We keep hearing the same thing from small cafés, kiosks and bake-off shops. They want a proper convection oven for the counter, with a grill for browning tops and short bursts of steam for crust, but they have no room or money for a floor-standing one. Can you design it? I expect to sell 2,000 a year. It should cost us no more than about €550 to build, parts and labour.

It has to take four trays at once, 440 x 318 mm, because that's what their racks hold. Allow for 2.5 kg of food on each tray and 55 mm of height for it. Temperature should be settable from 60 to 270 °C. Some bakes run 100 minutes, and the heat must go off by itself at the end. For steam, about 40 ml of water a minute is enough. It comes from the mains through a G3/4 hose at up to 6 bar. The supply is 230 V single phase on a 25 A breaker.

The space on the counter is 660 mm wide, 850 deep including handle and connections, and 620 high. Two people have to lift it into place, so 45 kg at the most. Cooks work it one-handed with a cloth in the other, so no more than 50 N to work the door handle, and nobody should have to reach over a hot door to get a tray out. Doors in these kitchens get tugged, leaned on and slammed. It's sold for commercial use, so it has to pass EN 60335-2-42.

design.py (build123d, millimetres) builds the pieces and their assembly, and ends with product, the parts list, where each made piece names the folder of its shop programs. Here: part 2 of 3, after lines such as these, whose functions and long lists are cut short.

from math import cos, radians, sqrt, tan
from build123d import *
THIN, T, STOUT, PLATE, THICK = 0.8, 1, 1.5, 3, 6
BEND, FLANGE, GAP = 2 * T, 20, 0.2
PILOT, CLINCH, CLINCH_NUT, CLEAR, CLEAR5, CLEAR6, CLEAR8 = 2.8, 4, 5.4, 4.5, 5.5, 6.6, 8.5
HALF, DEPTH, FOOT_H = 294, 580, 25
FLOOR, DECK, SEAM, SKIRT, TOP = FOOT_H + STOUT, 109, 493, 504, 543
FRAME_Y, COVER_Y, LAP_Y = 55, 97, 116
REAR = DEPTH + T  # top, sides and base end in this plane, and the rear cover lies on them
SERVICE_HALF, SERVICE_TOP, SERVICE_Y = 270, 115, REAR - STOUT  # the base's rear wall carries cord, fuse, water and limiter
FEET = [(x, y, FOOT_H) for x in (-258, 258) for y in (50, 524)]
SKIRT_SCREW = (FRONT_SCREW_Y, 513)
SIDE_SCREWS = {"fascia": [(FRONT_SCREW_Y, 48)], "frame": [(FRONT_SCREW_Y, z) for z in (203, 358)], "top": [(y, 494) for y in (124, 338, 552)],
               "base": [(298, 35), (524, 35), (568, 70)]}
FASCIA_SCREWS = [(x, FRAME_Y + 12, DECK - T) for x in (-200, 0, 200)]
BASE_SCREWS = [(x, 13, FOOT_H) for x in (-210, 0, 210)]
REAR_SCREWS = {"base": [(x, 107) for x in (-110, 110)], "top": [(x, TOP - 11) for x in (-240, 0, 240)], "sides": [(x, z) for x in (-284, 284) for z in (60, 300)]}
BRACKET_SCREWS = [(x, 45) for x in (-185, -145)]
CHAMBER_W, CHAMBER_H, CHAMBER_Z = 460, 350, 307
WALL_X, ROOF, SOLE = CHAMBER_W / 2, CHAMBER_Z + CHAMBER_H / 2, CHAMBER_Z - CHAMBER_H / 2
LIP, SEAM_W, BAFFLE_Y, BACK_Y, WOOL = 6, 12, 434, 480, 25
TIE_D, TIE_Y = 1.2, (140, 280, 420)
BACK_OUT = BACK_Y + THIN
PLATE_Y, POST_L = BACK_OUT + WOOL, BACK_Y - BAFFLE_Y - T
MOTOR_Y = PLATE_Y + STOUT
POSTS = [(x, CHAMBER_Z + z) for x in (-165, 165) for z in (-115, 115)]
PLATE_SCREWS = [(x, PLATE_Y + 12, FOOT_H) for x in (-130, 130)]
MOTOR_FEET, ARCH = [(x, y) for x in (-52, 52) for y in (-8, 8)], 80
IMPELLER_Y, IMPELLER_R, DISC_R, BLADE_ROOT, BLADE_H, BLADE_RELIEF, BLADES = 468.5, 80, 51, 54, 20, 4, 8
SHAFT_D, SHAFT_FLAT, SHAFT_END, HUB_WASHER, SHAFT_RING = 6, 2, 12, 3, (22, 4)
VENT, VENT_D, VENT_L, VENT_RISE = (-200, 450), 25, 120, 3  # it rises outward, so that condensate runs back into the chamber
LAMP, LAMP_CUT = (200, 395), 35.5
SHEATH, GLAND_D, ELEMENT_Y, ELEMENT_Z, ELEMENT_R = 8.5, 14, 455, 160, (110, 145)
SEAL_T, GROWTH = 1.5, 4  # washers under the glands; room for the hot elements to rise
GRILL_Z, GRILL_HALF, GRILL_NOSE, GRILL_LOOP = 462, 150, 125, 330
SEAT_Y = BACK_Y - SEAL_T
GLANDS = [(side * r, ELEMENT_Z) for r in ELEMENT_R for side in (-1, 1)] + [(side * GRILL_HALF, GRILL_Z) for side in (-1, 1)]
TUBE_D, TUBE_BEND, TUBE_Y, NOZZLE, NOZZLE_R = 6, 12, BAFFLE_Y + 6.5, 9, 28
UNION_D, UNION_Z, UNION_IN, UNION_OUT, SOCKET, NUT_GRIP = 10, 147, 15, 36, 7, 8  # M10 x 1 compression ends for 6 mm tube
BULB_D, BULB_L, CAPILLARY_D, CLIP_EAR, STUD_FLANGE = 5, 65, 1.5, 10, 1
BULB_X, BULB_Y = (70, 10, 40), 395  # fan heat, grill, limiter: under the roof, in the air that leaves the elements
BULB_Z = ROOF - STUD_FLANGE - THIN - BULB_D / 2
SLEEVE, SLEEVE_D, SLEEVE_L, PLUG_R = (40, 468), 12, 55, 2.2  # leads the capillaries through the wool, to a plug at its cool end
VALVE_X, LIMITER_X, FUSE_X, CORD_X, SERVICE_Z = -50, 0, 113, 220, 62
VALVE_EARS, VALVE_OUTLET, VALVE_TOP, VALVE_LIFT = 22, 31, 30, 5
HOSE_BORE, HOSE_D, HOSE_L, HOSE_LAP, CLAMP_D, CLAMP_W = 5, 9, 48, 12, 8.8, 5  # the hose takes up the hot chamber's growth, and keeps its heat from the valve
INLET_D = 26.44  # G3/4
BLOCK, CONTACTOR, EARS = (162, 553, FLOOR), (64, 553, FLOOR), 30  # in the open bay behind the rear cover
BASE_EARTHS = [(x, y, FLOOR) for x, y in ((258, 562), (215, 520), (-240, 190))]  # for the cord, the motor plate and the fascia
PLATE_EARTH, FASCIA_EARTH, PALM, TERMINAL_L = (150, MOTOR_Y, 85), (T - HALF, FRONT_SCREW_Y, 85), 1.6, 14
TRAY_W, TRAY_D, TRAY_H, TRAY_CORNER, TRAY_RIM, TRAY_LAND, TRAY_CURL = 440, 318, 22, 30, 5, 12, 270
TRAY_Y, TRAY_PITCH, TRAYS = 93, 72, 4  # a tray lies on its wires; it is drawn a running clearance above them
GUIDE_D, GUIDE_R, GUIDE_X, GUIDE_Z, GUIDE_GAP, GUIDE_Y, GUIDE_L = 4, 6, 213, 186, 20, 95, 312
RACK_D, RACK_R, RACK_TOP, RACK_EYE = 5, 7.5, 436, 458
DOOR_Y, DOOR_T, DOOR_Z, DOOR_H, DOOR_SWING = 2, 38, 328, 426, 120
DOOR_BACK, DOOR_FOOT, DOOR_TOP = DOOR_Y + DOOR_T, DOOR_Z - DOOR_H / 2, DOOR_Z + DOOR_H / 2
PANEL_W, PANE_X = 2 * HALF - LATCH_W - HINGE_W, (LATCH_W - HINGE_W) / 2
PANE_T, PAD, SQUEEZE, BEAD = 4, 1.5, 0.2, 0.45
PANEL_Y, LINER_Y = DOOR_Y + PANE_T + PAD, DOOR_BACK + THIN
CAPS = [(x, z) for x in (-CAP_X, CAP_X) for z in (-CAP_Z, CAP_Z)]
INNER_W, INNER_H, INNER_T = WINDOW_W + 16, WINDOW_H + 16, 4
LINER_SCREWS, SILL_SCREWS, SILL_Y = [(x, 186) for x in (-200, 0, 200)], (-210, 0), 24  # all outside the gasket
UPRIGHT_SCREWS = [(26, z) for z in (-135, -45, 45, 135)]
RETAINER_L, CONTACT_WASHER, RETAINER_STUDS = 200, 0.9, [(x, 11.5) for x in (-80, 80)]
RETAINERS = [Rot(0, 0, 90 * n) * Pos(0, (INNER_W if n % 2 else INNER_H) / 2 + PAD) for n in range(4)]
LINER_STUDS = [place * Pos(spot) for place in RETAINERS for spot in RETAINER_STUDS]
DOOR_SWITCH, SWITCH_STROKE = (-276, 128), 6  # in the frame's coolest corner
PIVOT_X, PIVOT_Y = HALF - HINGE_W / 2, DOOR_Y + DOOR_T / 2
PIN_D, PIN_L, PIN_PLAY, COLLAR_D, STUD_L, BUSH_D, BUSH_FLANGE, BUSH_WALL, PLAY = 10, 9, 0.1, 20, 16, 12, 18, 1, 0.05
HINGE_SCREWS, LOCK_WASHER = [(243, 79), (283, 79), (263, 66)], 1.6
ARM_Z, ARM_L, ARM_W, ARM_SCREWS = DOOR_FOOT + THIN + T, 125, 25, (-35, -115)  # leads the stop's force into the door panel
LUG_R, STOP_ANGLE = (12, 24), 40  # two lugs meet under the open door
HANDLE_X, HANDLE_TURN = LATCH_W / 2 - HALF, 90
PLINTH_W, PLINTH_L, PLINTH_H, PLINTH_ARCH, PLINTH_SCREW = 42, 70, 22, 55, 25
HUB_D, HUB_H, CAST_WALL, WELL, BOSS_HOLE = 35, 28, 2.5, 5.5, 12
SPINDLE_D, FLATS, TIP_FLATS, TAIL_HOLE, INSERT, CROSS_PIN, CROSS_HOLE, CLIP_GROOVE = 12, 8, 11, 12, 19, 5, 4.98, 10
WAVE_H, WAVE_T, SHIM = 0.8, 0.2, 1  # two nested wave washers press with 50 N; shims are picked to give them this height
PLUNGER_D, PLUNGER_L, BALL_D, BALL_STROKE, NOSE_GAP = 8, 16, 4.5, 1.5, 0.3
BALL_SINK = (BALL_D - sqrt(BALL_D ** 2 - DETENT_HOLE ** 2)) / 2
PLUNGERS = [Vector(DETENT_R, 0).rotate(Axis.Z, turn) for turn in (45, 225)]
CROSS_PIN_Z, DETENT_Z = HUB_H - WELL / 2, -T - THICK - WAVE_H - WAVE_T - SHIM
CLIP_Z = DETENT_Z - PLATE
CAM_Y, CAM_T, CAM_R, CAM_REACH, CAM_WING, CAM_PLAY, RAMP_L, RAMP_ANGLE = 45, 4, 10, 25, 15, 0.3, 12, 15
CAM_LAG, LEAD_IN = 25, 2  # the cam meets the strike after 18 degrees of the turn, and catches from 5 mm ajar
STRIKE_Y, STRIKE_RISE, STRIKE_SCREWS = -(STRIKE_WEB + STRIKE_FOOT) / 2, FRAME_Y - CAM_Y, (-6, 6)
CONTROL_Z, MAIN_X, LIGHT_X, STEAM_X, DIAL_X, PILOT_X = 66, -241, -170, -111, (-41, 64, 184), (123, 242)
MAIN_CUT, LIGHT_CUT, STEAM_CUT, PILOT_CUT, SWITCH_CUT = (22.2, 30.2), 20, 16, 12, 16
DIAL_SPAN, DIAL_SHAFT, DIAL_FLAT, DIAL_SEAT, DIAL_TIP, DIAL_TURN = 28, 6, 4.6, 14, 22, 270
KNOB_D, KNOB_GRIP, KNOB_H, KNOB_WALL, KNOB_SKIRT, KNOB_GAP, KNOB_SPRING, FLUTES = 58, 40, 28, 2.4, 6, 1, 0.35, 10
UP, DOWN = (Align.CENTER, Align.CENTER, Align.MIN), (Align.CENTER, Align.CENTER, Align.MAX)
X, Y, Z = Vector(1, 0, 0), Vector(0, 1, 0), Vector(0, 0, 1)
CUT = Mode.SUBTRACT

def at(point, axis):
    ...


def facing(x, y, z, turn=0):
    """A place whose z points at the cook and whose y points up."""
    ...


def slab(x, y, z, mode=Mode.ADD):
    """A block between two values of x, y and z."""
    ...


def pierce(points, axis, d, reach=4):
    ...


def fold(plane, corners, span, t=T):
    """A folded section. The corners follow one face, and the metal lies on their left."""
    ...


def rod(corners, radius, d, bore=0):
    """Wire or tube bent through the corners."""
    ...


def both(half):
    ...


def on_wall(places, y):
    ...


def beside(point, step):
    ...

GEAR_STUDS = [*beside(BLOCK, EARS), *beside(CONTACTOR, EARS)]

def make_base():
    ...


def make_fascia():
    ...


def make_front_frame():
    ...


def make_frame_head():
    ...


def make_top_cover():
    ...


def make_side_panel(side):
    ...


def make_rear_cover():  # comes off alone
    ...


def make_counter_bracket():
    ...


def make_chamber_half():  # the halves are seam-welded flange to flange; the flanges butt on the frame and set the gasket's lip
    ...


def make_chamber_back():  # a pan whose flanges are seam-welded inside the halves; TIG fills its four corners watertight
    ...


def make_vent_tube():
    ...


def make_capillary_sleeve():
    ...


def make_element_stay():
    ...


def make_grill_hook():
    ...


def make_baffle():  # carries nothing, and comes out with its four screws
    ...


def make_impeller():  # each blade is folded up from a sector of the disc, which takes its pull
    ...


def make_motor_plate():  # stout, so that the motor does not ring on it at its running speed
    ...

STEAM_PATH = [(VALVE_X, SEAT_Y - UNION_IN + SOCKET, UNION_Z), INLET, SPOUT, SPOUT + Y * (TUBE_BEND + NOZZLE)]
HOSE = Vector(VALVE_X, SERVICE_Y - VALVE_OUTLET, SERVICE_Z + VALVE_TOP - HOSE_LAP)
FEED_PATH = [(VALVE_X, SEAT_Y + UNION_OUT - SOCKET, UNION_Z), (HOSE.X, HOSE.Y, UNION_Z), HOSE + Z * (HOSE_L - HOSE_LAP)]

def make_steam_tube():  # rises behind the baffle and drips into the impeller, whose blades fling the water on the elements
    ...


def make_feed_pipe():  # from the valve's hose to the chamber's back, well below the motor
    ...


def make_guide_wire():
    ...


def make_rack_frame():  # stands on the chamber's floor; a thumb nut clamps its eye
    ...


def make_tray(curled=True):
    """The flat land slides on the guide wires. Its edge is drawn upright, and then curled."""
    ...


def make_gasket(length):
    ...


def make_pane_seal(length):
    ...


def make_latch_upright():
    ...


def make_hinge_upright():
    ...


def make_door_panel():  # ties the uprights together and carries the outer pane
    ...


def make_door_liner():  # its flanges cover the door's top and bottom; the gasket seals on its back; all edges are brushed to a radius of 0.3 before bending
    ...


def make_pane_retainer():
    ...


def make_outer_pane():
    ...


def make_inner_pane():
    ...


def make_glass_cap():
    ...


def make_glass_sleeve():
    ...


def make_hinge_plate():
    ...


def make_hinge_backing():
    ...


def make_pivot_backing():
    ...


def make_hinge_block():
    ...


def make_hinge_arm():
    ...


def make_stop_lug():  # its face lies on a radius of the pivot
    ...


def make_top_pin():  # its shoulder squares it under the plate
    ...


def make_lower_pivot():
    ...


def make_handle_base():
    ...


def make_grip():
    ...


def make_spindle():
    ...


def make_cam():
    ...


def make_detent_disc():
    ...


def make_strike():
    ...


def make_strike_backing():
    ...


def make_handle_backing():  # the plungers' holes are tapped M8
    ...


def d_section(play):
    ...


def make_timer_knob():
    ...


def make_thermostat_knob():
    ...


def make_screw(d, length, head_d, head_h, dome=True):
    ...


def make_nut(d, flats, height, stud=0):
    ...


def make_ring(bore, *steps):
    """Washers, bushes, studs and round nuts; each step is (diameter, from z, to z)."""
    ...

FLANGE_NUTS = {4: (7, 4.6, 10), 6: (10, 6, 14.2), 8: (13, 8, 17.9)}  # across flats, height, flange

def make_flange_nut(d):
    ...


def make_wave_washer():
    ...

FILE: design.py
def make_knob_spring():
    wall = DIAL_SHAFT / 2 + KNOB_SPRING / 2
    with BuildPart() as spring:
        with BuildSketch():
            add(d_section(KNOB_SPRING))
            add(d_section(-PLAY), mode=CUT)
            Rectangle(1, DIAL_SHAFT, align=(Align.CENTER, Align.MAX), mode=CUT)
        extrude(amount=DIAL_TIP - DIAL_SEAT)
        with BuildSketch(Plane.XZ):  # barbs that bite into the knob
            Polygon((wall, 3), (wall + 0.45, 3), (wall, 6), align=None)
            mirror(about=Plane.YZ)
        extrude(amount=0.6, both=True)
    return spring.part


def make_grommet():  # slit, to go on over the capillaries
    with BuildPart() as plug:
        add(make_ring(0, (SLEEVE_D + 2, 0, 3), (SLEEVE_D - 2 * T + GAP, -8, 0)))
        with PolarLocations(PLUG_R, len(BULB_X)):
            Hole(CAPILLARY_D / 2)
    return plug.part


def make_ball_plunger():
    with BuildPart() as plunger:
        Cylinder(PLUNGER_D / 2, PLUNGER_L, align=DOWN)
        Cylinder((BALL_D + 0.1) / 2, BALL_D + 0.5, align=DOWN, mode=CUT)
        slab(both(PLUNGER_D), both(0.6), (-PLUNGER_L, 1.5 - PLUNGER_L), CUT)
    return plunger.part


def make_ball():
    with BuildPart() as ball:
        Sphere(BALL_D / 2)
    return ball.part


def make_bulkhead_union():
    with BuildPart() as union:
        add(make_nut(4, 16, 5))
        add(make_ring(4, (UNION_D, -UNION_OUT, UNION_IN)))
        add(make_ring(0, (TUBE_D, UNION_IN - SOCKET, UNION_IN)), mode=CUT)
        add(make_ring(0, (TUBE_D, -UNION_OUT, SOCKET - UNION_OUT)), mode=CUT)
    return union.part


def make_compression_nut():  # drawn as one with its ferrule
    with BuildPart() as nut:
        add(make_nut(TUBE_D, 13, NUT_GRIP + 5))
        Cylinder(UNION_D / 2, NUT_GRIP, align=UP, mode=CUT)
    return nut.part


def make_hose_clamp():
    with BuildPart() as clamp:
        slab((0, -CLAMP_D / 2 - 3), both(2.5), both(CLAMP_W / 2))
        Cylinder(CLAMP_D / 2 + 0.5, CLAMP_W)
        Hole(CLAMP_D / 2)
    return clamp.part


def make_edge_strip():
    with BuildPart() as strip:
        slab((-1.5, 5), both(2), (0, 70))
        slab((0, 5), both((STOUT - 2 * GAP) / 2), (0, 70), CUT)
    return strip.part


def make_e_clip():
    with BuildPart() as clip:
        add(make_ring(CLIP_GROOVE, (20, 0, 1.2)))
        slab(both(4.2), (0, -10), (0, 1.2), CUT)
    return clip.part


def make_p_clip(d):
    with BuildPart() as clip:
        with Locations(Pos(0, 0, d / 2 + THIN) * Rot(90, 0, 0)):
            add(make_ring(d - PLAY, (d + 2 * THIN, -5, 5)))
        slab((2.5, CLIP_EAR + 5), (-5, 5), (0, 2 * THIN))
        pierce([(CLIP_EAR, 0, 0)], Z, CLEAR)
    return clip.part


def make_ring_terminal():
    with BuildPart() as terminal:
        Cylinder(4, PALM, align=UP)
        slab((0, 6), both(2), (0, PALM))
        slab((6, TERMINAL_L), both(2), (0, 4))
        Hole(2.15)
    return terminal.part


# ---- Bought units; z = 0 is the face of the panel, and the terminals point to -z

def tabs(places, z):
    with Locations(*[(x, y, z) for x, y in places]):
        Box(6.3, 0.8, 8, align=DOWN)


def barbs(half, wall=T):
    """Sprung wedges that snap behind a panel."""
    with BuildPart() as wedges:
        with BuildSketch(Plane.XZ):
            Polygon((half - 1, -wall), (half - 1, -10), (half + 0.5, -wall - 0.5), (half + 0.5, -wall), align=None)
            mirror(about=Plane.YZ)
        extrude(amount=2, both=True)
    add(wedges.part)


MAIN_TABS, PAIR, LIGHT_TABS, DIAL_TABS = [(x, y) for x in (-5.5, 5.5) for y in (-5, 5)], [(0, -3), (0, 3)], [(0, -5), (0, 0), (0, 5)], [(-10, -12), (10, -12)]
LIMITER_TABS = [(x, y) for x in (-13, 0, 13) for y in (-12, 12)]
BLOCK_TABS, CONTACTOR_TABS = ([(x, y) for y in (-9, 9) for x in range(-18, 19, pitch)] for pitch in (6, 12))
BLOCK_H, CONTACTOR_H, GEAR_W, GEAR_D = 20, 45, 46, 32
MAIN_DEPTH, ROUND_DEPTH, DIAL_DEPTH = 17, 20, 30
MOTOR_TABS, MOTOR_DEPTH, LAMP_DEPTH, VALVE_DEPTH, LIMITER_DEPTH, FUSE_DEPTH, TERMINAL_DEPTH = [(-9, -36), (9, -36)], 48, 52, 72, 28, 26, 25


def make_main_switch():
    with BuildPart() as switch:
        with BuildSketch():
            RectangleRounded(28, 35, 2.5)
        extrude(amount=6, taper=5)
        Box(MAIN_CUT[0] - GAP, MAIN_CUT[1] - GAP, MAIN_DEPTH, align=DOWN)
        barbs(MAIN_CUT[0] / 2)
        tabs(MAIN_TABS, -MAIN_DEPTH)
        slab(both(9.2), both(12.5), (-3, 6), CUT)
    return switch.part


def make_main_cover():
    with BuildPart() as cover:
        with BuildSketch(Plane.XY.offset(6)):
            RectangleRounded(23, 29, 2)
        extrude(amount=8, taper=4)
        fillet(cover.edges().group_by(Axis.Z)[-1], 1.2)
        slab(both(10), both(13), (6, 13), CUT)
        with Locations((0, 0, 14)), GridLocations(5.5, 0, 3, 1):  # grip ribs
            Box(1.2, 17, 1)
    return cover.part


def make_rocker(radius, width, tilt):
    with BuildPart() as rocker:
        if width:
            Cylinder(radius, width, rotation=(0, 90, 0))
        else:
            Sphere(radius)
        for side, lean in ((Align.MIN, 2 * tilt), (Align.MAX, 0)):
            with Locations(Pos(0, 0, 2) * Rot(lean, 0, 0)):
                Box(40, 40, 40, align=(Align.CENTER, side, Align.MIN), mode=CUT)
        split(bisect_by=Plane.XY.offset(-3))
    return rocker.part


def make_round_unit(cut, bezel, height, places, well=None):
    """Snap-in body of a round switch or lamp."""
    with BuildPart() as unit:
        Cylinder(bezel / 2, height, align=UP)
        fillet(unit.edges().group_by(Axis.Z)[-1], height / 2)
        Cylinder((cut - GAP) / 2, ROUND_DEPTH, align=DOWN)
        barbs(cut / 2)
        tabs(places, -ROUND_DEPTH)
        if well:
            add(well, mode=CUT)
    return unit.part


def make_pilot_lamp():
    with BuildPart() as lamp:
        add(make_round_unit(PILOT_CUT, 14.5, 4, PAIR))
        with Locations(Pos(0, 0, 4) * Rot(0, 0, 45)), GridLocations(1.5, 0, 7, 1):  # ribbed lens
            Box(0.6, 15, 0.5, mode=CUT)
    return lamp.part


def make_button(d, low, high):
    with BuildPart() as button:
        add(make_ring(0, (d, low, high)))
        fillet(button.edges().group_by(Axis.Z)[-1], 1.2)
    return button.part


def make_dial_unit(width, height):
    """Timer or thermostat, behind the panel."""
    with BuildPart() as unit:
        with BuildSketch():
            RectangleRounded(width, height, 4)
        extrude(amount=-DIAL_DEPTH)
        tabs(DIAL_TABS, -DIAL_DEPTH)
        pierce(beside((0, 0, 0), DIAL_SPAN / 2), Z, 4, 7)  # M4
        pierce([(0, 0, 0)], Z, DIAL_SHAFT + 0.1, 8)
    return unit.part


def make_dial_shaft():
    with BuildPart() as shaft:
        add(make_ring(0, (DIAL_SHAFT, -8, DIAL_TIP + T)))
        slab(both(DIAL_SHAFT), (DIAL_FLAT - DIAL_SHAFT / 2, DIAL_SHAFT), (DIAL_TIP + T - 12, DIAL_TIP + T), CUT)
    return shaft.part


def make_limiter():
    with BuildPart() as limiter:
        Box(40, 36, LIMITER_DEPTH, align=DOWN)
        add(make_ring(0, (10, 0, 9), (5, 9, 13)))  # M10 x 1 bush and reset button
        tabs(LIMITER_TABS, -LIMITER_DEPTH)
    return limiter.part


def make_fuse_holder():
    with BuildPart() as holder:
        add(make_ring(0, (11, 3, 11), (15, 0, 3), (12, -12, 0), (10, -FUSE_DEPTH, -12)))  # cap, collar, M12 x 1, body
        tabs(PAIR, -FUSE_DEPTH)
    return holder.part


def make_element(corners, radius):
    """Sheathed heater with a gland and a terminal on each end; z = 0 is the seat of the glands."""
    with BuildPart() as element:
        rod(corners, radius, SHEATH)
        ends = [corners[0][:2], corners[-1][:2]]
        with Locations(*ends):
            add(make_nut(SHEATH - 1, 19, 5))
            add(make_ring(0, (GLAND_D, -15, 0), (SHEATH - 1, -TERMINAL_DEPTH, 0)))
        tabs(ends, -TERMINAL_DEPTH)
    return element.part


def make_fan_element(r):
    out, top = SEAT_Y - ELEMENT_Y, CHAMBER_Z - ELEMENT_Z + r
    side = [(r, 0, 0), (r, 0, out), (r, top, out)]
    return make_element(side + [(-x, y, z) for x, y, z in side[::-1]], (15, r, r, 15))


def make_grill_element():
    side = [(GRILL_HALF, 0, 0), (GRILL_HALF, 0, SEAT_Y - GRILL_NOSE), (GRILL_HALF / 3, 0, SEAT_Y - GRILL_NOSE), (GRILL_HALF / 3, 0, SEAT_Y - GRILL_LOOP)]
    return make_element(side + [(-x, y, z) for x, y, z in side[::-1]], GRILL_HALF / 3 - 10)


def make_motor():
    with BuildPart() as motor:
        fold(Plane.XZ, [(60, 0), (44, 0), (44, -17), (-44, -17), (-44, 0), (-60, 0)], both(15), STOUT)
        pierce([(x, y, 0) for x, y in MOTOR_FEET], Z, CLEAR)
        slab(both(30.5), (-42, 22), (-38, -18.5))  # laminations
        slab(both(17), (-53, -19), (-MOTOR_DEPTH, -16))  # coil
        add(make_ring(0, (16, -52, -38)))  # rear bearing
        tabs(MOTOR_TABS, -MOTOR_DEPTH)
        pierce([(0, 0, 0)], Z, 8.1, 48)
    return motor.part

def make_motor_rotor():
    seat = MOTOR_Y - IMPELLER_Y - HUB_WASHER
    with BuildPart() as rotor:
        add(make_ring(0, (8, -48, seat), (SHAFT_D, seat, seat + SHAFT_END), (68, -5, -4)))
        slab(both(SHAFT_D), (SHAFT_FLAT, SHAFT_D), (seat, seat + SHAFT_END), CUT)
        with PolarLocations(24, 6), Locations((0, 0, -5)):  # cooling wheel
            Box(20, 1, 9, align=DOWN)
    return rotor.part


def make_oven_lamp():
    with BuildPart() as lamp:
        add(make_ring(0, (46, 0, 1), (LAMP_CUT - GAP, -26, 0), (28, -LAMP_DEPTH, -26)))
        barbs(LAMP_CUT / 2, THIN)
        tabs(PAIR, -LAMP_DEPTH)
    return lamp.part


def make_lamp_glass():
    with BuildPart() as glass:
        add(make_ring(0, (42, 1, 5), (33.5, 5, 22)))
        fillet(glass.edges().group_by(Axis.Z)[-1], 6)
    return glass.part


def make_valve():
    with BuildPart() as valve:
        add(make_ring(0, (INLET_D, 0, 15), (26, -40, 0)))  # G3/4 male inlet
        slab(both(VALVE_EARS + 6), both(14), (-2, 0))
        slab(both(16), both(16), (-VALVE_DEPTH, -40))  # coil
        with Locations(at((0, 0, -VALVE_OUTLET), Y)):
            add(make_ring(0, (10, 0, VALVE_TOP - HOSE_LAP), (TUBE_D, 0, VALVE_TOP), (TUBE_D + 0.5, VALVE_TOP - 3, VALVE_TOP - 1)))  # outlet, a beaded hose tail
            add(make_ring(0, (3, 0, VALVE_TOP)), mode=CUT)
        add(make_ring(0, (18, -5, 15), (2, -28, -5), (10, -53 - VALVE_LIFT, -28)), mode=CUT)  # inlet, restrictor, plunger's bore
        pierce(beside((0, 0, 0), VALVE_EARS), Z, PILOT)
        tabs(PAIR, -VALVE_DEPTH)
    return valve.part


def make_water_union():
    with BuildPart() as union:
        add(make_ring(7, (31, 5, 18), (10, 18, 32)))
        add(make_ring(0, (INLET_D, 5, 15)), mode=CUT)  # G3/4 female
    return union.part


def make_floor_unit(height, places):
    """Terminal block or contactor: z = 0 is the base, and the tabs point up."""
    with BuildPart() as unit:
        Box(GEAR_W, GEAR_D, height, align=UP)
        slab(both(EARS + 6), both(7), (0, 2))
        pierce(beside((0, 0, 0), EARS), Z, CLEAR)
        with Locations(*[(x, y, height) for x, y in places]):
            Box(0.8, 6.3, 8, align=UP)
    return unit.part


def make_foot_stud():
    return make_ring(0, (38, -2, 0), (8, 0, 23))


def make_foot():
    with BuildPart() as foot:
        Cone(16.8, 20, FOOT_H, align=DOWN)
        fillet(foot.edges().group_by(Axis.Z)[0], 3)
        add(make_foot_stud(), mode=CUT)
    return foot.part

def make_cable_gland():
    with BuildPart() as gland:
        add(make_nut(11, 25, 17))
        add(make_ring(11, (20, -9, 0), (24, 17, 27)))
        fillet(gland.edges().group_by(Axis.Z)[-1].sort_by(SortBy.LENGTH)[-1], 5)
    return gland.part


def wool_outline(y, inset=0):
    with BuildSketch(Plane(facing(0, y, CHAMBER_Z))) as outline:
        RectangleRounded(CHAMBER_W + 2 * (THIN + WOOL - inset), CHAMBER_H + 2 * (THIN + WOOL - inset), max(WOOL - inset, 2 * THIN))
    return outline.sketch


def make_wool_wrap():
    front, flanges = FRAME_Y + T + PLATE, FRAME_Y + FLANGE + 2
    with BuildPart() as wrap:
        extrude(wool_outline(PLATE_Y), amount=PLATE_Y - front)
        extrude(wool_outline(PLATE_Y, WOOL), amount=PLATE_Y - front, mode=CUT)
        slab(both(WALL_X + THIN + SEAM_W), (front, PLATE_Y), [CHAMBER_Z + z for z in both(THIN)], CUT)
        for z in ((FLOOR, DECK + 9), (SEAM - BEND, TOP)):  # tucked in between the frame's flanges
            slab(both(HALF), (front, flanges), z, CUT)
    return wrap.part


def make_wool_tie():  # its twisted ends are left out
    with BuildPart() as tie:
        path = wool_outline(0, -TIE_D / 2).wire()
        with BuildSketch(Plane(path @ 0, z_dir=path % 0)):
            Circle(TIE_D / 2)
        sweep(path=path)
    return tie.part


def make_wool_back():
    with BuildPart() as back:
        extrude(wool_outline(PLATE_Y, WOOL + 2 * THIN), amount=WOOL)
        for places, d in ((GLANDS, 27), (POSTS, 9.5), ([(0, CHAMBER_Z)], 14), ([(VENT[0], VENT[1] + 3)], VENT_D + 8), ([LAMP], 44), ([SLEEVE], SLEEVE_D), ([(VALVE_X, UNION_Z)], 20)):
            pierce(on_wall(places, PLATE_Y), Y, d, WOOL)
        pierce([(0, BACK_OUT, CHAMBER_Z)], Y, *SHAFT_RING)
    return back.part


# ---- Places

def from_behind(x):
    return Plane((x, SERVICE_Y, SERVICE_Z), x_dir=-X, z_dir=Y).location


MAIN, LIGHT, STEAM = (facing(x, 0, CONTROL_Z) for x in (MAIN_X, LIGHT_X, STEAM_X))
DIALS, PILOTS = [facing(x, T, CONTROL_Z) for x in DIAL_X], [facing(x, 0, CONTROL_Z) for x in PILOT_X]
VALVE, LIMITER, FUSE, CORD = (from_behind(x) for x in (VALVE_X, LIMITER_X, FUSE_X, CORD_X))
EARTHS = [*(Plane(point, -X, Z).location for point in BASE_EARTHS), Plane(PLATE_EARTH, -Z, Y).location, Plane(FASCIA_EARTH, Y, X).location]
MOTOR, OVEN_LAMP = facing(0, MOTOR_Y, CHAMBER_Z), facing(LAMP[0], BACK_Y, LAMP[1])
FAN_HEAT, GRILL, UNION = facing(0, SEAT_Y, ELEMENT_Z), facing(0, SEAT_Y, GRILL_Z), facing(VALVE_X, SEAT_Y, UNION_Z)
VENT_WAY, PLUG = Y.rotate(Axis.X, VENT_RISE), at((SLEEVE[0], BACK_Y - 2 + SLEEVE_L, SLEEVE[1]), Y)
PHIAL_CLIPS = [Pos(x, BULB_Y, ROOF - STUD_FLANGE) * Rot(180, 0, 0) for x in BULB_X]
PIPE_ENDS = [(STEAM_PATH[0], -Y), (FEED_PATH[0], Y)]
SWITCH = facing(DOOR_SWITCH[0], FRAME_Y, DOOR_SWITCH[1])
HANDLE, PIVOT = facing(HANDLE_X, DOOR_Y, DOOR_Z), Vector(PIVOT_X, PIVOT_Y, 0)
LINER, INNER_Y, RACK_Y = facing(PANE_X, DOOR_BACK, DOOR_Z), DOOR_BACK - PAD - INNER_T / 2, GUIDE_Y + GUIDE_L / 2
LEVELS = [GUIDE_Z + TRAY_PITCH * level for level in range(TRAYS)]
WALLS = [Pos(0, RACK_Y, 0) * Rot(0, 0, turn) for turn in (180, 0)]

NOSES = [HANDLE * Pos(spot + Z * (DETENT_Z + NOSE_GAP)) * Rot(180, 0, 0) for spot in PLUNGERS]
LATCH_SIDE, HINGE_SIDE = ([(PANE_X + x, y, DOOR_Z + z) for y, z in UPRIGHT_SCREWS] for x in both(PANEL_W / 2 - T))
FRAME_SCREWS = [*(at(point, -Z) for point in FASCIA_SCREWS), *(at(point, X) for point in LATCH_SIDE)]  # these carry the door and its latch, and go into clinch nuts

SHEET_SCREWS = {  # the way that each set comes from, and where its heads bear
    "valve": (Y, beside((VALVE_X, REAR, SERVICE_Z), VALVE_EARS)),
    "base": (-Z, BASE_SCREWS + PLATE_SCREWS),
    "hinge side": (-X, HINGE_SIDE),
    "liner": (Y, [(PANE_X + x, LINER_Y, DOOR_Z + z) for x, z in LINER_SCREWS]),
    "sill": (-Z, [(PANE_X + x, SILL_Y, DOOR_FOOT) for x in SILL_SCREWS]),
    "rear": (Y, on_wall(sum(REAR_SCREWS.values(), []), REAR + T)),
    "bracket": (Y, on_wall(BRACKET_SCREWS, REAR + PLATE)),
    **{name: (side * X, [(side * HALF, *SKIRT_SCREW)] + [(side * (HALF + THIN), y, z) for y, z in sum(SIDE_SCREWS.values(), [])]) for name, side in (("left", -1), ("right", 1))},
}


# ---- Wiring; two wires on one tab share a piggyback receptacle

def tips(place, spots, depth, way=None):
    """The ends of a unit's terminals, each with the way that its wire leaves."""
    return [((place * Pos(x, y, -depth - 8)).position, way or -place.z_axis.direction) for x, y in spots]


def poles(unit, height, spots):
    return [(Vector(unit) + (x, y, height + 8), Z) for x, y in spots]


def wire(finish, start, *rest, d=2.5):
    *via, end = rest
    points = [start[0], *map(Vector, via), end[0]]
    ways = [start[1], *((c - a).normalized() for a, c in zip(points, points[2:])), -end[1]]
    return {"d": d, "finish": finish + " silicone", "through": [["frame", tuple(point), tuple(way)] for point, way in zip(points, ways)]}


def harness():
    cord = (Vector(CORD_X, SERVICE_Y - 16, SERVICE_Z), -Y)
    cord_n, cord_l = ((Vector(BLOCK) + (GEAR_W / 2, y, BLOCK_H - 6), X) for y in both(9))
    neutral, live = (poles(BLOCK, BLOCK_H, row) for row in (BLOCK_TABS[:7], BLOCK_TABS[7:]))
    fan_l, grill_l, coil_in, in_l, fan_n, grill_n, coil_out, in_n = poles(CONTACTOR, CONTACTOR_H, CONTACTOR_TABS)
    main_n, lit_n, main_l, lit_l = tips(MAIN, MAIN_TABS, MAIN_DEPTH)
    timer, fan_stat, grill_stat = (tips(place, DIAL_TABS, DIAL_DEPTH) for place in DIALS)
    light, steam, door = tips(LIGHT, LIGHT_TABS, ROUND_DEPTH), tips(STEAM, PAIR, ROUND_DEPTH), tips(SWITCH, PAIR, ROUND_DEPTH)
    fan_pilot, grill_pilot = (tips(place, PAIR, ROUND_DEPTH) for place in PILOTS)
    grill_cut, fan_cut, coil_cut = (tips(LIMITER, LIMITER_TABS[n:n + 2], LIMITER_DEPTH) for n in (0, 2, 4))
    motor, lamp = tips(MOTOR, MOTOR_TABS, MOTOR_DEPTH, -Z), tips(OVEN_LAMP, PAIR, LAMP_DEPTH)
    inner, outer = (tips(FAN_HEAT, [(x, 0) for x in both(r)], TERMINAL_DEPTH) for r in ELEMENT_R)
    grill = tips(GRILL, [(x, 0) for x in both(GRILL_HALF)], TERMINAL_DEPTH)
    fuse, valve = tips(FUSE, PAIR, FUSE_DEPTH - STOUT), tips(VALVE, PAIR, VALVE_DEPTH)
    lugs = [((place * Pos(TERMINAL_L, 0, 2)).position, place.x_axis.direction) for place in EARTHS]
    arch = lambda x, z: [(x, PLATE_Y - 40, z), (x, PLATE_Y + 10, z)]
    flank = lambda x, z: [(x - 15, 535, z + 8), (x, 485, z)]
    earth = [  # cord to base; base to motor plate, with chamber and heaters; base to fascia. The covers are bonded by their screws, on bare seats
        wire("green", cord, (226, 552, 42), lugs[0], d=3.5), wire("green", lugs[1], (184, 529, 38), (156, 521, 52), lugs[3], d=3.5), wire("green", lugs[2], (-282, 165, 55), lugs[4], d=3.5)]
    heat = [  # contactor, a pole of the limiter, thermostat and elements in series: the limiter cuts the heat even if the contactor sticks
        wire("brown", cord, (206, 556, 50), cord_l, d=3.5), wire("blue", cord, (210, 546, 50), cord_n, d=3.5),
        wire("brown", live[0], (120, 554, 98), in_l, d=3.5), wire("blue", neutral[0], (120, 552, 92), in_n, d=3.5),
        wire("brown", fan_l, (30, 534, 98), (6, 530, 86), fan_cut[1], d=3), wire("brown", grill_l, (42, 530, 92), (20, 530, 80), grill_cut[1], d=3),
        wire("brown", fan_cut[0], *arch(2, 48)[::-1], (50, 150, 45), fan_stat[0], d=3), wire("brown", grill_cut[0], *arch(14, 48)[::-1], (160, 150, 45), grill_stat[0], d=3),
        wire("black", fan_stat[1], *arch(54, 90), (85, 532, 125), inner[1], d=3), wire("black", inner[1], (128, 530, 160), outer[1], d=3),
        wire("blue", fan_n, (15, 565, 125), (-50, 568, 168), (-100, 540, 165), inner[0], d=3), wire("blue", inner[0], (-128, 530, 160), outer[0], d=3),
        wire("black", grill_stat[1], (90, 300, 80), *arch(46, 94), (85, 555, 200), (130, 550, 420), grill[1], d=3),
        wire("blue", grill_n, (25, 568, 135), (-80, 565, 210), (-130, 550, 420), grill[0], d=3),
        wire("black", fan_stat[1], (100, 60, 58), fan_pilot[0]), wire("black", grill_stat[1], (220, 60, 58), grill_pilot[0]),
        wire("blue", fan_pilot[1], (135, 62, 78), (225, 62, 78), grill_pilot[1]), wire("blue", grill_pilot[1], *flank(230, 70)[::-1], neutral[6])]
    control = [  # fuse, main switch, timer, door switch and the limiter's third pole in series feed the contactor's coil, the fan and the steam
        wire("brown", live[1], (138, 545, 80), (120, 532, 72), fuse[1]), wire("brown", fuse[0], (95, 526, 54), *arch(62, 48)[::-1], (-180, 150, 40), main_l),
        wire("blue", neutral[5], *flank(222, 76), (150, 400, 46), (-200, 150, 50), main_n),
        wire("brown", lit_l, (-140, 80, 45), timer[0]), wire("brown", timer[1], (-150, 130, 80), (-262, 135, 92), (-276, 110, 118), door[0]),
        wire("brown", door[1], (-276, 150, 120), (-266, 300, 80), *arch(-13, 50), coil_cut[0]), wire("brown", coil_cut[1], (-2, 524, 94), (50, 532, 106), coil_in),
        wire("brown", coil_in, (40, 556, 150), (12, 559, 215), motor[1]), wire("blue", neutral[2], (110, 556, 125), (0, 562, 200), motor[0]),
        wire("blue", coil_out, (110, 566, 102), (145, 548, 84), neutral[1])]
    service = [
        wire("brown", lit_l, (-205, 50, 66), light[0]), wire("blue", lit_n, (-205, 58, 74), light[2]), wire("brown", coil_cut[1], *arch(-15, 76)[::-1], (-105, 150, 60), steam[0]),
        wire("black", light[1], (-60, 250, 70), *arch(34, 86), (110, 556, 135), (190, 562, 340), lamp[0]), wire("blue", neutral[3], (185, 550, 150), (210, 562, 350), lamp[1]),
        wire("black", steam[1], valve[1]), wire("blue", neutral[4], *flank(214, 82), (100, 440, 36), (-40, 460, 50), valve[0])]
    # 3 x 2.5 mm2 for 20 A; it has no plug, and is wired to a 25 A breaker
    supply = {"d": 11, "finish": "black rubber", "through": [["frame", tuple(cord[0]), (0, 1, 0)], ["frame", (CORD_X, DEPTH + 35, SERVICE_Z), (0, 1, 0)],
                                                             ["frame", (CORD_X - 90, DEPTH + 110, 6), (-1, 0, 0)], ["frame", (-100, DEPTH + 110, 6), (-1, 0, 0)]]}
    capillaries = []  # sealed tubes that carry no current; they stand among the cables
    forward = lambda x: [(x, 530, 130), *arch(x, 99)[::-1]]
    bodies = [place * Pos(6, 0, -depth) for place, depth in ((DIALS[1], DIAL_DEPTH), (DIALS[2], DIAL_DEPTH), (LIMITER, LIMITER_DEPTH))]
    for n, (x, unit, lane, route) in enumerate(zip(BULB_X, bodies, (70, 74, 66), (forward(64), forward(68), [(20, 530, 140), (-7, 534, 92)]))):
        through = [(PLUG * Rot(0, 0, 120 * n) * Pos(PLUG_R, 0, z)).position for z in (-SLEEVE_L - 10, -SLEEVE_L, -10, 3, 10)]
        body = (unit.position, -unit.z_axis.direction)
        drop = [(lane - 15, 556, 445), (lane, 540, 380), (lane, 530, 200)]
        capillaries.append({**wire("", (Vector(x, BULB_Y + BULB_L / 2, BULB_Z), Y), *through, *drop, *route, body, d=CAPILLARY_D), "finish": "stainless steel"})
    return [supply, *earth, *heat, *control, *service, *capillaries]


if __name__ == "__main__":
    half, hook, guide, rack, tray = make_chamber_half(), make_grill_hook(), make_guide_wire(), make_rack_frame(), make_tray()
    retainer, cap, sleeve, lug = make_pane_retainer(), make_glass_cap(), make_glass_sleeve(), make_stop_lug()
    long_gasket, short_gasket, long_seal, short_seal = make_gasket(CHAMBER_W), make_gasket(CHAMBER_H), make_pane_seal(INNER_W), make_pane_seal(INNER_H)
    knob, knob_spring, thermostat, shaft = make_thermostat_knob(), make_knob_spring(), make_dial_unit(44, 36), make_dial_shaft()
    foot, foot_stud, pilot, terminal = make_foot(), make_foot_stud(), make_pilot_lamp(), make_ring_terminal()
    sheet_screw, hinge_screw, m6x8 = make_screw(4, 8, 8.4, 2.4), make_screw(5, 12, 8.5, 5, False), make_screw(6, 8, 10.5, 3.3)
    m4x6, m4x8, m4x16 = (make_screw(4, length, 7.6, 2.2) for length in (6, 8, 16))
    m5x10, m5x12 = (make_screw(5, length, 9.5, 2.75) for length in (10, 12))
    m4_nut, m8_nut, gland_nut, thumb_nut = make_flange_nut(4), make_flange_nut(8), make_nut(GLAND_D, 21, 7), make_ring(5, (20, 0, 5))
    post, spacer, clinch_stud = make_nut(5, 8, POST_L, 8), make_nut(5, 8, WOOL), make_ring(0, (CLINCH, 0, 12))
    rack_stud, weld_stud = make_ring(0, (6.5, 0, STUD_FLANGE), (5, 0, 12)), make_ring(0, (5.5, 0, STUD_FLANGE), (4, 0, 8))
    pane_stud, clinch_nut, m10_nut = make_ring(0, (CLINCH, 0, 8)), make_ring(4, (7.9, 0, 2), (CLINCH_NUT, -0.9, 0)), make_nut(10, 16, 5)
    contact_washer, lock_washer, wave_washer = make_ring(4.1, (10.2, 0, CONTACT_WASHER)), make_ring(5.1, (8.8, 0, LOCK_WASHER)), make_wave_washer()
    bush = make_ring(PIN_D, (BUSH_FLANGE, 0, BUSH_WALL), (BUSH_D + 0.04, -THICK, 0))  # sold oversize
    bulb, bulb_clip, plunger, ball = make_ring(0, (BULB_D, *both(BULB_L / 2))), make_p_clip(BULB_D), make_ball_plunger(), make_ball()
    edge_strip, tie, pipe_nut, gland_washer = make_edge_strip(), make_wool_tie(), make_compression_nut(), make_ring(GLAND_D + GAP, (24, 0, SEAL_T))
    hose_clamp = make_hose_clamp()

    assembly = Compound(children=[
        Pos() * make_base(),  # Base-1
        Pos() * make_fascia(),  # Fascia-1
        Pos() * make_front_frame(),  # Front frame-1
        Pos() * make_frame_head(),  # Frame head-1
        Pos() * make_top_cover(),  # Top cover-1
        Pos() * make_side_panel(-1),  # Left panel-1
        Pos() * make_side_panel(1),  # Right panel-1
        Pos() * make_rear_cover(),  # Rear cover-1
        Pos() * make_counter_bracket(),  # Counter bracket-1
        *[at(point, way) * sheet_screw for way, points in SHEET_SCREWS.values() for point in points],  # Sheet screw
        *[place * m4x8 for place in FRAME_SCREWS],  # Frame screw
        *[place * Pos(0, 0, -2 * T) * Rot(180, 0, 0) * clinch_nut for place in FRAME_SCREWS],  # Clinch nut
        *[Pos(point) * foot for point in FEET],  # Foot
        *[Pos(point) * foot_stud for point in FEET],  # Foot stud
        *[Pos(x, y, FLOOR) * m8_nut for x, y, _ in FEET],  # Foot nut
        *[Pos(0, 0, CHAMBER_Z) * Rot(0, turn, 0) * half for turn in (0, 180)],  # Chamber half
        Pos() * make_chamber_back(),  # Chamber back-1
        at(Vector(VENT[0], BACK_Y, VENT[1]) - 2 * VENT_WAY, VENT_WAY) * make_vent_tube(),  # Vent tube-1
        PLUG * Pos(0, 0, -SLEEVE_L) * make_capillary_sleeve(),  # Capillary sleeve-1
        facing(0, BACK_Y, CHAMBER_Z + sum(ELEMENT_R) / 2) * make_element_stay(),  # Element stay-1
        *[Pos(x, GRILL_NOSE, ROOF) * Rot(180, 0, 0) * hook for x in both(GRILL_HALF * 2 / 3)],  # Grill hook
        Pos() * make_wool_wrap(),  # Insulation wrap-1
        *[Pos(0, y, 0) * tie for y in TIE_Y],  # Wool tie
        Pos() * make_wool_back(),  # Insulation back-1
        *[facing(x, BACK_Y, z) * post for x, z in POSTS],  # Baffle post
        *[facing(x, PLATE_Y, z) * spacer for x, z in POSTS],  # Spacer
        *[at(point, Y) * lock_washer for point in on_wall(POSTS, MOTOR_Y)],  # Lock washer
        *[at((x, y, z), way) * m5x10 for y, way in ((MOTOR_Y + LOCK_WASHER, Y), (BAFFLE_Y, -Y)) for x, z in POSTS],  # Post screw
        Pos() * make_motor_plate(),  # Motor plate-1
        *[Pos(x, PLATE_Y + STOUT / 2, FLOOR + 5) * Rot(0, 0, turn) * edge_strip for x, turn in zip(both(ARCH), (180, 0))],  # Edge strip
        *[at((x, PLATE_Y, CHAMBER_Z + z), Y) * clinch_stud for x, z in MOTOR_FEET],  # Motor stud
        *[at((x, MOTOR_Y + STOUT, CHAMBER_Z + z), Y) * m4_nut for x, z in MOTOR_FEET],  # Motor nut
        Pos() * make_baffle(),  # Baffle-1
        MOTOR * make_motor(),  # Fan motor-1
        MOTOR * make_motor_rotor(),  # Fan motor rotor-1

        facing(0, IMPELLER_Y, CHAMBER_Z) * make_impeller(),  # Impeller-1
        facing(0, IMPELLER_Y - STOUT, CHAMBER_Z) * make_flange_nut(SHAFT_D),  # Impeller nut-1
        at((0, IMPELLER_Y, CHAMBER_Z), Y) * make_ring(SHAFT_D + 0.1, (18, 0, HUB_WASHER)),  # Impeller washer-1
        at((0, BACK_OUT, CHAMBER_Z), Y) * make_ring(8.1, (SHAFT_RING[0], 0, SHAFT_RING[1])),  # Shaft ring-1
        FAN_HEAT * make_fan_element(ELEMENT_R[0]),  # Inner heating element-1
        FAN_HEAT * make_fan_element(ELEMENT_R[1]),  # Outer heating element-1
        GRILL * make_grill_element(),  # Grill element-1
        *[at(point, Y) * gland_nut for point in on_wall(GLANDS, BACK_OUT)],  # Element nut
        *[at(point, Y) * gland_washer for point in on_wall(GLANDS, SEAT_Y)],  # Element washer
        OVEN_LAMP * make_oven_lamp(),  # Oven lamp-1
        OVEN_LAMP * make_lamp_glass(),  # Oven lamp glass-1
        Pos() * make_steam_tube(),  # Steam tube-1
        Pos() * make_feed_pipe(),  # Feed pipe-1
        Pos(HOSE) * make_ring(HOSE_BORE, (HOSE_D, 0, HOSE_L)),  # Feed hose-1
        *[Pos(HOSE + Z * z) * hose_clamp for z in (HOSE_LAP / 2, HOSE_L - HOSE_LAP / 2)],  # Hose clamp
        UNION * make_bulkhead_union(),  # Bulkhead union-1
        UNION * make_ring(UNION_D + GAP, (18, -SEAL_T, 0)),  # Bulkhead washer-1
        at((VALVE_X, BACK_OUT, UNION_Z), Y) * m10_nut,  # Bulkhead nut-1
        *[at(end, way) * Pos(0, 0, SOCKET - NUT_GRIP) * pipe_nut for end, way in PIPE_ENDS],  # Compression nut
        PLUG * make_grommet(),  # Grommet-1
        *[facing(x, BULB_Y, BULB_Z) * bulb for x in BULB_X],  # Sensor phial
        *[place * bulb_clip for place in PHIAL_CLIPS],  # Phial clip
        *[place * Pos(CLIP_EAR, 0, -STUD_FLANGE) * weld_stud for place in PHIAL_CLIPS],  # Phial stud
        *[place * Pos(CLIP_EAR, 0, 2 * THIN) * m4_nut for place in PHIAL_CLIPS],  # Phial nut
        *[wall * Pos(WALL_X - RACK_D / 2, 0, 0) * rack for wall in WALLS],  # Rack frame
        *[wall * Pos(GUIDE_X, 0, z + rise) * guide for wall in WALLS for z in LEVELS for rise in (0, GUIDE_GAP)],  # Guide wire
        *[wall * at((WALL_X, 0, RACK_EYE), -X) * rack_stud for wall in WALLS],  # Rack stud
        *[wall * at((WALL_X - RACK_D, 0, RACK_EYE), -X) * thumb_nut for wall in WALLS],  # Thumb nut
        *[Pos(0, TRAY_Y + TRAY_D / 2, z + GUIDE_D / 2 + PLAY) * tray for z in LEVELS],  # Tray
        *[facing(0, FRAME_Y, CHAMBER_Z, turn) * Pos(0, CHAMBER_H / 2) * long_gasket for turn in (0, 180)],  # Long gasket
        *[facing(0, FRAME_Y, CHAMBER_Z, turn) * Pos(0, CHAMBER_W / 2) * short_gasket for turn in (90, 270)],  # Short gasket
        facing(HANDLE_X, FRAME_Y, DOOR_Z) * make_strike(),  # Strike-1
        facing(HANDLE_X, FRAME_Y + T + PLATE, DOOR_Z) * make_strike_backing(),  # Strike backing-1
        *[at((HANDLE_X + x, FRAME_Y + T + PLATE, DOOR_Z + STRIKE_Y), Y) * m5x12 for x in STRIKE_SCREWS],  # Strike screw
        Pos(0, 0, TOP) * make_hinge_plate(),  # Hinge plate-1
        Pos(0, 0, TOP - T - THICK) * make_hinge_backing(),  # Hinge backing-1
        *[Pos(x, y, TOP + PLATE) * lock_washer for x, y in HINGE_SCREWS],  # Lock washer
        *[Pos(x, y, TOP + PLATE + LOCK_WASHER) * hinge_screw for x, y in HINGE_SCREWS],  # Hinge screw
        Pos(PIVOT + Z * TOP) * make_top_pin(),  # Top pin-1
        Pos(PIVOT + Z * (DECK - T)) * make_lower_pivot(),  # Lower pivot-1
        Pos(PIVOT + Z * (DECK - T - THICK)) * make_pivot_backing(),  # Pivot backing-1
        at(PIVOT + Z * (DECK - T - THICK), -Z) * m8_nut,  # Pivot nut-1
        Pos(PIVOT + Z * (DECK - T + THICK)) * Rot(0, 0, STOP_ANGLE + DOOR_SWING) * Rot(180, 0, 0) * lug,  # Stop lug-1
        Pos(PIVOT + Z * (ARM_Z - THICK)) * Rot(0, 0, STOP_ANGLE) * lug,  # Stop lug-2
        Pos(HANDLE_X, DOOR_Y, DOOR_Z) * make_latch_upright(),  # Latch upright-1
        Pos(PIVOT_X, DOOR_Y, DOOR_Z) * make_hinge_upright(),  # Hinge upright-1
        Pos(PANE_X, 0, DOOR_Z) * make_door_panel(),  # Door panel-1
        Pos(PIVOT + Z * (DOOR_TOP - STOUT - THICK)) * make_hinge_block(),  # Hinge block-1
        Pos(PIVOT + Z * ARM_Z) * make_hinge_arm(),  # Hinge arm-1
        *[at((PIVOT_X + x, SILL_Y, DOOR_FOOT), -Z) * m6x8 for x in ARM_SCREWS],  # Arm screw
        *[at(PIVOT + Z * z, way) * bush for z, way in ((ARM_Z, -Z), (DOOR_TOP - STOUT, Z))],  # Hinge bush
        facing(PANE_X, DOOR_Y + PANE_T, DOOR_Z) * make_outer_pane(),  # Outer pane-1
        *[at((PANE_X + x, y, DOOR_Z + z), way) * sleeve for y, way in ((DOOR_Y + PANE_T, Y), (DOOR_Y, -Y)) for x, z in CAPS],  # Glass sleeve
        *[facing(PANE_X + x, DOOR_Y - PAD, DOOR_Z + z) * cap for x, z in CAPS],  # Glass cap
        *[facing(PANE_X + x, PANEL_Y + T, DOOR_Z + z) * pane_stud for x, z in CAPS],  # Pane stud
        facing(PANE_X, LINER_Y, DOOR_Z) * make_door_liner(),  # Door liner-1
        facing(PANE_X, INNER_Y, DOOR_Z) * make_inner_pane(),  # Inner pane-1
        *[facing(PANE_X, INNER_Y, DOOR_Z, turn) * Pos(0, INNER_H / 2) * long_seal for turn in (0, 180)],  # Long pane seal
        *[facing(PANE_X, INNER_Y, DOOR_Z, turn) * Pos(0, INNER_W / 2) * short_seal for turn in (90, 270)],  # Short pane seal
        *[LINER * place * retainer for place in RETAINERS],  # Pane retainer
        *[LINER * place * weld_stud for place in LINER_STUDS],  # Retainer stud
        *[LINER * place * Pos(0, 0, STOUT) * contact_washer for place in LINER_STUDS],  # Retainer washer
        *[LINER * place * Pos(0, 0, STOUT + CONTACT_WASHER) * m4_nut for place in LINER_STUDS],  # Retainer nut
        HANDLE * make_handle_base(),  # Handle base-1
        HANDLE * Pos(0, 0, -T - THICK) * make_handle_backing(),  # Handle backing-1
        *[place * plunger for place in NOSES],  # Ball plunger
        *[place * Pos(0, 0, NOSE_GAP + BALL_SINK - BALL_D / 2) * ball for place in NOSES],  # Detent ball
        *[at((HANDLE_X, DOOR_Y + T + THICK, DOOR_Z + z), Y) * m4x16 for z in both(PLINTH_SCREW)],  # Handle screw
        HANDLE * Pos(0, 0, HUB_H) * make_grip(),  # Handle grip-1
        HANDLE * make_spindle(),  # Spindle-1
        HANDLE * at((0, 0, CROSS_PIN_Z), X) * make_ring(0, (CROSS_PIN, *both(13))),  # Cross pin-1
        *[HANDLE * Pos(0, 0, DETENT_Z + SHIM + rise) * wave_washer for rise in (WAVE_T, 0)],  # Wave washer
        HANDLE * Pos(0, 0, DETENT_Z) * make_ring(SPINDLE_D, (18, 0, SHIM)),  # Spindle shim-1
        HANDLE * Pos(0, 0, DETENT_Z) * make_detent_disc(),  # Detent disc-1
        HANDLE * Pos(0, 0, CLIP_Z - 1.2) * Rot(0, 0, 45) * make_e_clip(),  # E-clip-1
        facing(HANDLE_X, CAM_Y, DOOR_Z, CAM_LAG) * make_cam(),  # Cam-1
        at((HANDLE_X, CAM_Y + CAM_T, DOOR_Z), Y) * make_ring(5.3, (15, 0, 1)),  # Cam washer-1
        at((HANDLE_X, CAM_Y + CAM_T + 1, DOOR_Z), Y) * m5x10,  # Cam screw-1
        MAIN * make_main_switch(),  # Main switch-1
        MAIN * Pos(0, 0, 5) * make_rocker(12, 18, 8),  # Main rocker-1
        MAIN * make_main_cover(),  # Main switch cover-1
        LIGHT * make_round_unit(LIGHT_CUT, 23, 2, LIGHT_TABS, Sphere(8.4)),  # Light switch-1
        LIGHT * make_rocker(8.3, 0, 10),  # Light rocker-1
        STEAM * make_round_unit(STEAM_CUT, 19.5, 3, PAIR, make_ring(0, (12.2, -4.5, 3))),  # Steam switch-1
        STEAM * make_button(12, -2, 7),  # Steam button-1
        *[place * pilot for place in PILOTS],  # Pilot lamp
        DIALS[0] * make_dial_unit(52, 52),  # Timer-1
        DIALS[0] * shaft,  # Timer shaft-1
        *[place * thermostat for place in DIALS[1:]],  # Thermostat
        *[place * shaft for place in DIALS[1:]],  # Thermostat shaft
        *[at(point, -Y) * m4x6 for x in DIAL_X for point in beside((x, 0, CONTROL_Z), DIAL_SPAN / 2)],  # Dial screw
        facing(DIAL_X[0], -KNOB_GAP, CONTROL_Z) * make_timer_knob(),  # Timer knob-1
        *[facing(x, -KNOB_GAP, CONTROL_Z) * knob for x in DIAL_X[1:]],  # Thermostat knob
        *[facing(x, -DIAL_SEAT, CONTROL_Z) * knob_spring for x in DIAL_X],  # Knob spring
        SWITCH * make_round_unit(SWITCH_CUT, 20, 3, PAIR, make_ring(0, (8.2, -10, 3))),  # Door switch-1
        SWITCH * make_button(8, -8, FRAME_Y - LINER_Y),  # Door switch plunger-1
        LIMITER * make_limiter(),  # Limiter-1
        LIMITER * Pos(0, 0, STOUT) * m10_nut,  # Limiter nut-1

        FUSE * Pos(0, 0, STOUT) * make_fuse_holder(),  # Fuse holder-1
        FUSE * Pos(0, 0, -3) * make_nut(12, 15, 3),  # Fuse holder nut-1
        VALVE * make_valve(),  # Water valve-1
        VALVE * make_ring(0, (9.9, -53, -28)),  # Water valve plunger-1
        VALVE * make_water_union(),  # Water union-1
        Pos(BLOCK) * make_floor_unit(BLOCK_H, BLOCK_TABS),  # Terminal block-1
        Pos(CONTACTOR) * make_floor_unit(CONTACTOR_H, CONTACTOR_TABS),  # Contactor-1
        *[Pos(point - Z * STOUT) * clinch_stud for point in GEAR_STUDS],  # Gear stud
        *[Pos(point + Z * 2) * m4_nut for point in GEAR_STUDS],  # Gear nut
        CORD * Pos(0, 0, STOUT) * make_cable_gland(),  # Cable gland-1
        CORD * Pos(0, 0, -6) * make_nut(20, 26, 6),  # Cable gland nut-1
        *[place * Pos(0, 0, -t) * clinch_stud for place, t in zip(EARTHS, (STOUT, STOUT, STOUT, STOUT, T))],  # Earth stud
        *[place * terminal for place in EARTHS],  # Earth terminal
        *[place * Pos(0, 0, PALM) * m4_nut for place in EARTHS],  # Earth nut
    ])

    def copies(name, count, first=1):
        return [f"{name}-{n}" for n in range(first, first + count)]

    def screws(use):
        uses = [name for name, (_, points) in SHEET_SCREWS.items() for _ in points]
        return copies("Sheet screw", uses.count(use), uses.index(use) + 1)

    def put(names, way=None, travel=40, **more):
        return {"put": [names] if isinstance(names, str) else names, **({"from": tuple(way), "travel": travel} if way else {}), **more}

    def drive(use):
        return put(screws(use), SHEET_SCREWS[use][0], 15)

    def group(name, *steps):
        return {"group": name, "steps": list(steps)}

    def through_door(names, *moves):
        return put(names, path=[*moves, (0, -DEPTH, 0)])

    def thread(male, d, pitch, low, high, x=0, y=0):
        return {"male": male, "d": d, "pitch": pitch, "from": (x, y, low), "to": (x, y, high)}

    def made(material, finish, *names):
        return {name: {"folder": name.lower().replace(" ", "_"), "material": material, "finish": finish} for name in names}

    def bought(what, material, finish, grams, *threads, **more):
        return {"bought": what, "material": material, "finish": finish, "grams": grams, **({"threads": list(threads)} if threads else {}), **more}

    def flange_nut(d, pitch, grams):
        return bought(f"serrated flange nut M{d}, stainless", SS, BRIGHT, grams, thread(False, d, pitch, 0, FLANGE_NUTS[d][1]))

    def joint(name, kind, place, axis, span, **more):
        return {"name": name, "type": kind, "on": "frame", "moves": name, "at": tuple(place), "axis": tuple(axis), **({"range": span} if span else {}), **more}

    def joined(how, first, *others):
        return [[first, other, how] for other in others]

    SS, HARD, BRIGHT, BLACK = "stainless steel 304", "stainless steel 420, hardened", "stainless steel", "black plastic"
    MOTOR_NAME = "shaded-pole oven fan motor 230 V 30 W, 2500 rpm, long shaft, cooling wheel, thermal cut-out"
    MAIN_NAME, LIGHT_NAME = "rocker switch 2-pole 16 A 250 V with splash cover", "lit round rocker switch 20 mm, 10 A 250 V, green"
    STEAM_NAME, SWITCH_NAME = "momentary push button switch 16 mm, 3 A 250 V, snap-in", "plunger door switch 5 A 250 V, 150 C, snap-in"
    TIMER_NAME, STAT_NAME = "clockwork timer switch 120 min, 16 A 250 V, with bell", "capillary thermostat 50-300 C, 16 A, phial 5 x 65, tube 1500"
    VALVE_NAME = "water solenoid valve G3/4 to 6 mm hose tail, 230 V 6 W, normally closed, 10 bar, with strainer and 0.05 l/min flow regulator"  # 2.2 kW boils it all

    LAMP_NAME, PLUNGER_NAME = "snap-in oven light 230 V 25 W, E14 bulb under a screwed glass, 300 C", "ball plunger M8 x 16, slot, stainless, 15 to 30 N, with locking patch"
    FOOT_NAME, GLAND_NAME = "appliance foot, rubber, 40 x 25, stud M8", "cable gland M20 x 1.5, cable 7 to 13 mm, nylon, IP68"
    FUSE_NAME, KNOBS = "panel fuse holder M12 x 1, 250 V, with fuse 5 x 20 T2A", ["Timer knob-1", *copies("Thermostat knob", 2)]
    dial_threads = [thread(False, 4, 0.7, 0, -7, x) for x in both(DIAL_SPAN / 2)]
    OPEN = {"handle": HANDLE_TURN, "door": DOOR_SWING}

    def element(what, grams, r):
        return bought(f"tubular heating element 230 V {what}, M14", "stainless steel 321", "dark grey steel", grams, *[thread(True, GLAND_D, 1.5, 0, -15, x) for x in both(r)])

    product = {
        "name": "Countertop convection oven with grill and steam",
        "yearly": 2000,
        "pieces": {
            **made(SS, BRIGHT, "Fascia", "Front frame", "Frame head", "Chamber half", "Chamber back", "Vent tube", "Capillary sleeve", "Element stay", "Grill hook", "Baffle", "Impeller",
                   "Steam tube", "Feed pipe", "Rack frame", "Guide wire", "Strike backing", "Hinge plate", "Hinge backing", "Top pin", "Pivot backing", "Stop lug",
                   "Latch upright", "Hinge upright", "Door liner", "Hinge block", "Hinge arm", "Handle backing", "Cam", "Counter bracket"),
            **made("stainless steel 303", BRIGHT, "Glass cap", "Lower pivot", "Spindle"),
            **made("brass C360", "brass", "Strike"),
            **made("stainless steel 420", BRIGHT, "Detent disc"),
            **made("galvanised steel DX51D", "zinc steel", "Base", "Rear cover", "Motor plate"),
            **made("steel DC01", "#3c3c3e paint", "Top cover", "Left panel", "Right panel"),
            **made("steel DC01", "#141416 paint", "Door panel", "Pane retainer"),
            **made("aluminium 3003-H14", "aluminium", "Tray"),
            **made("silicone", "black rubber", "Long gasket", "Short gasket", "Long pane seal", "Short pane seal", "Glass sleeve"),  # a heat-stabilised grade for 300 C

            **made("zinc", "chrome", "Handle base"),
            **made("bakelite", BLACK, "Handle grip"),
            **made("PA6", BLACK, "Timer knob", "Thermostat knob"),
            "Outer pane": bought("toughened glass 494 x 426 x 4, grey, four holes 12", "glass", "smoked glass", 2100),
            "Inner pane": bought("toughened oven glass 392 x 312 x 4, low-emissivity coat toward the outer pane", "glass", "clear", 1220),
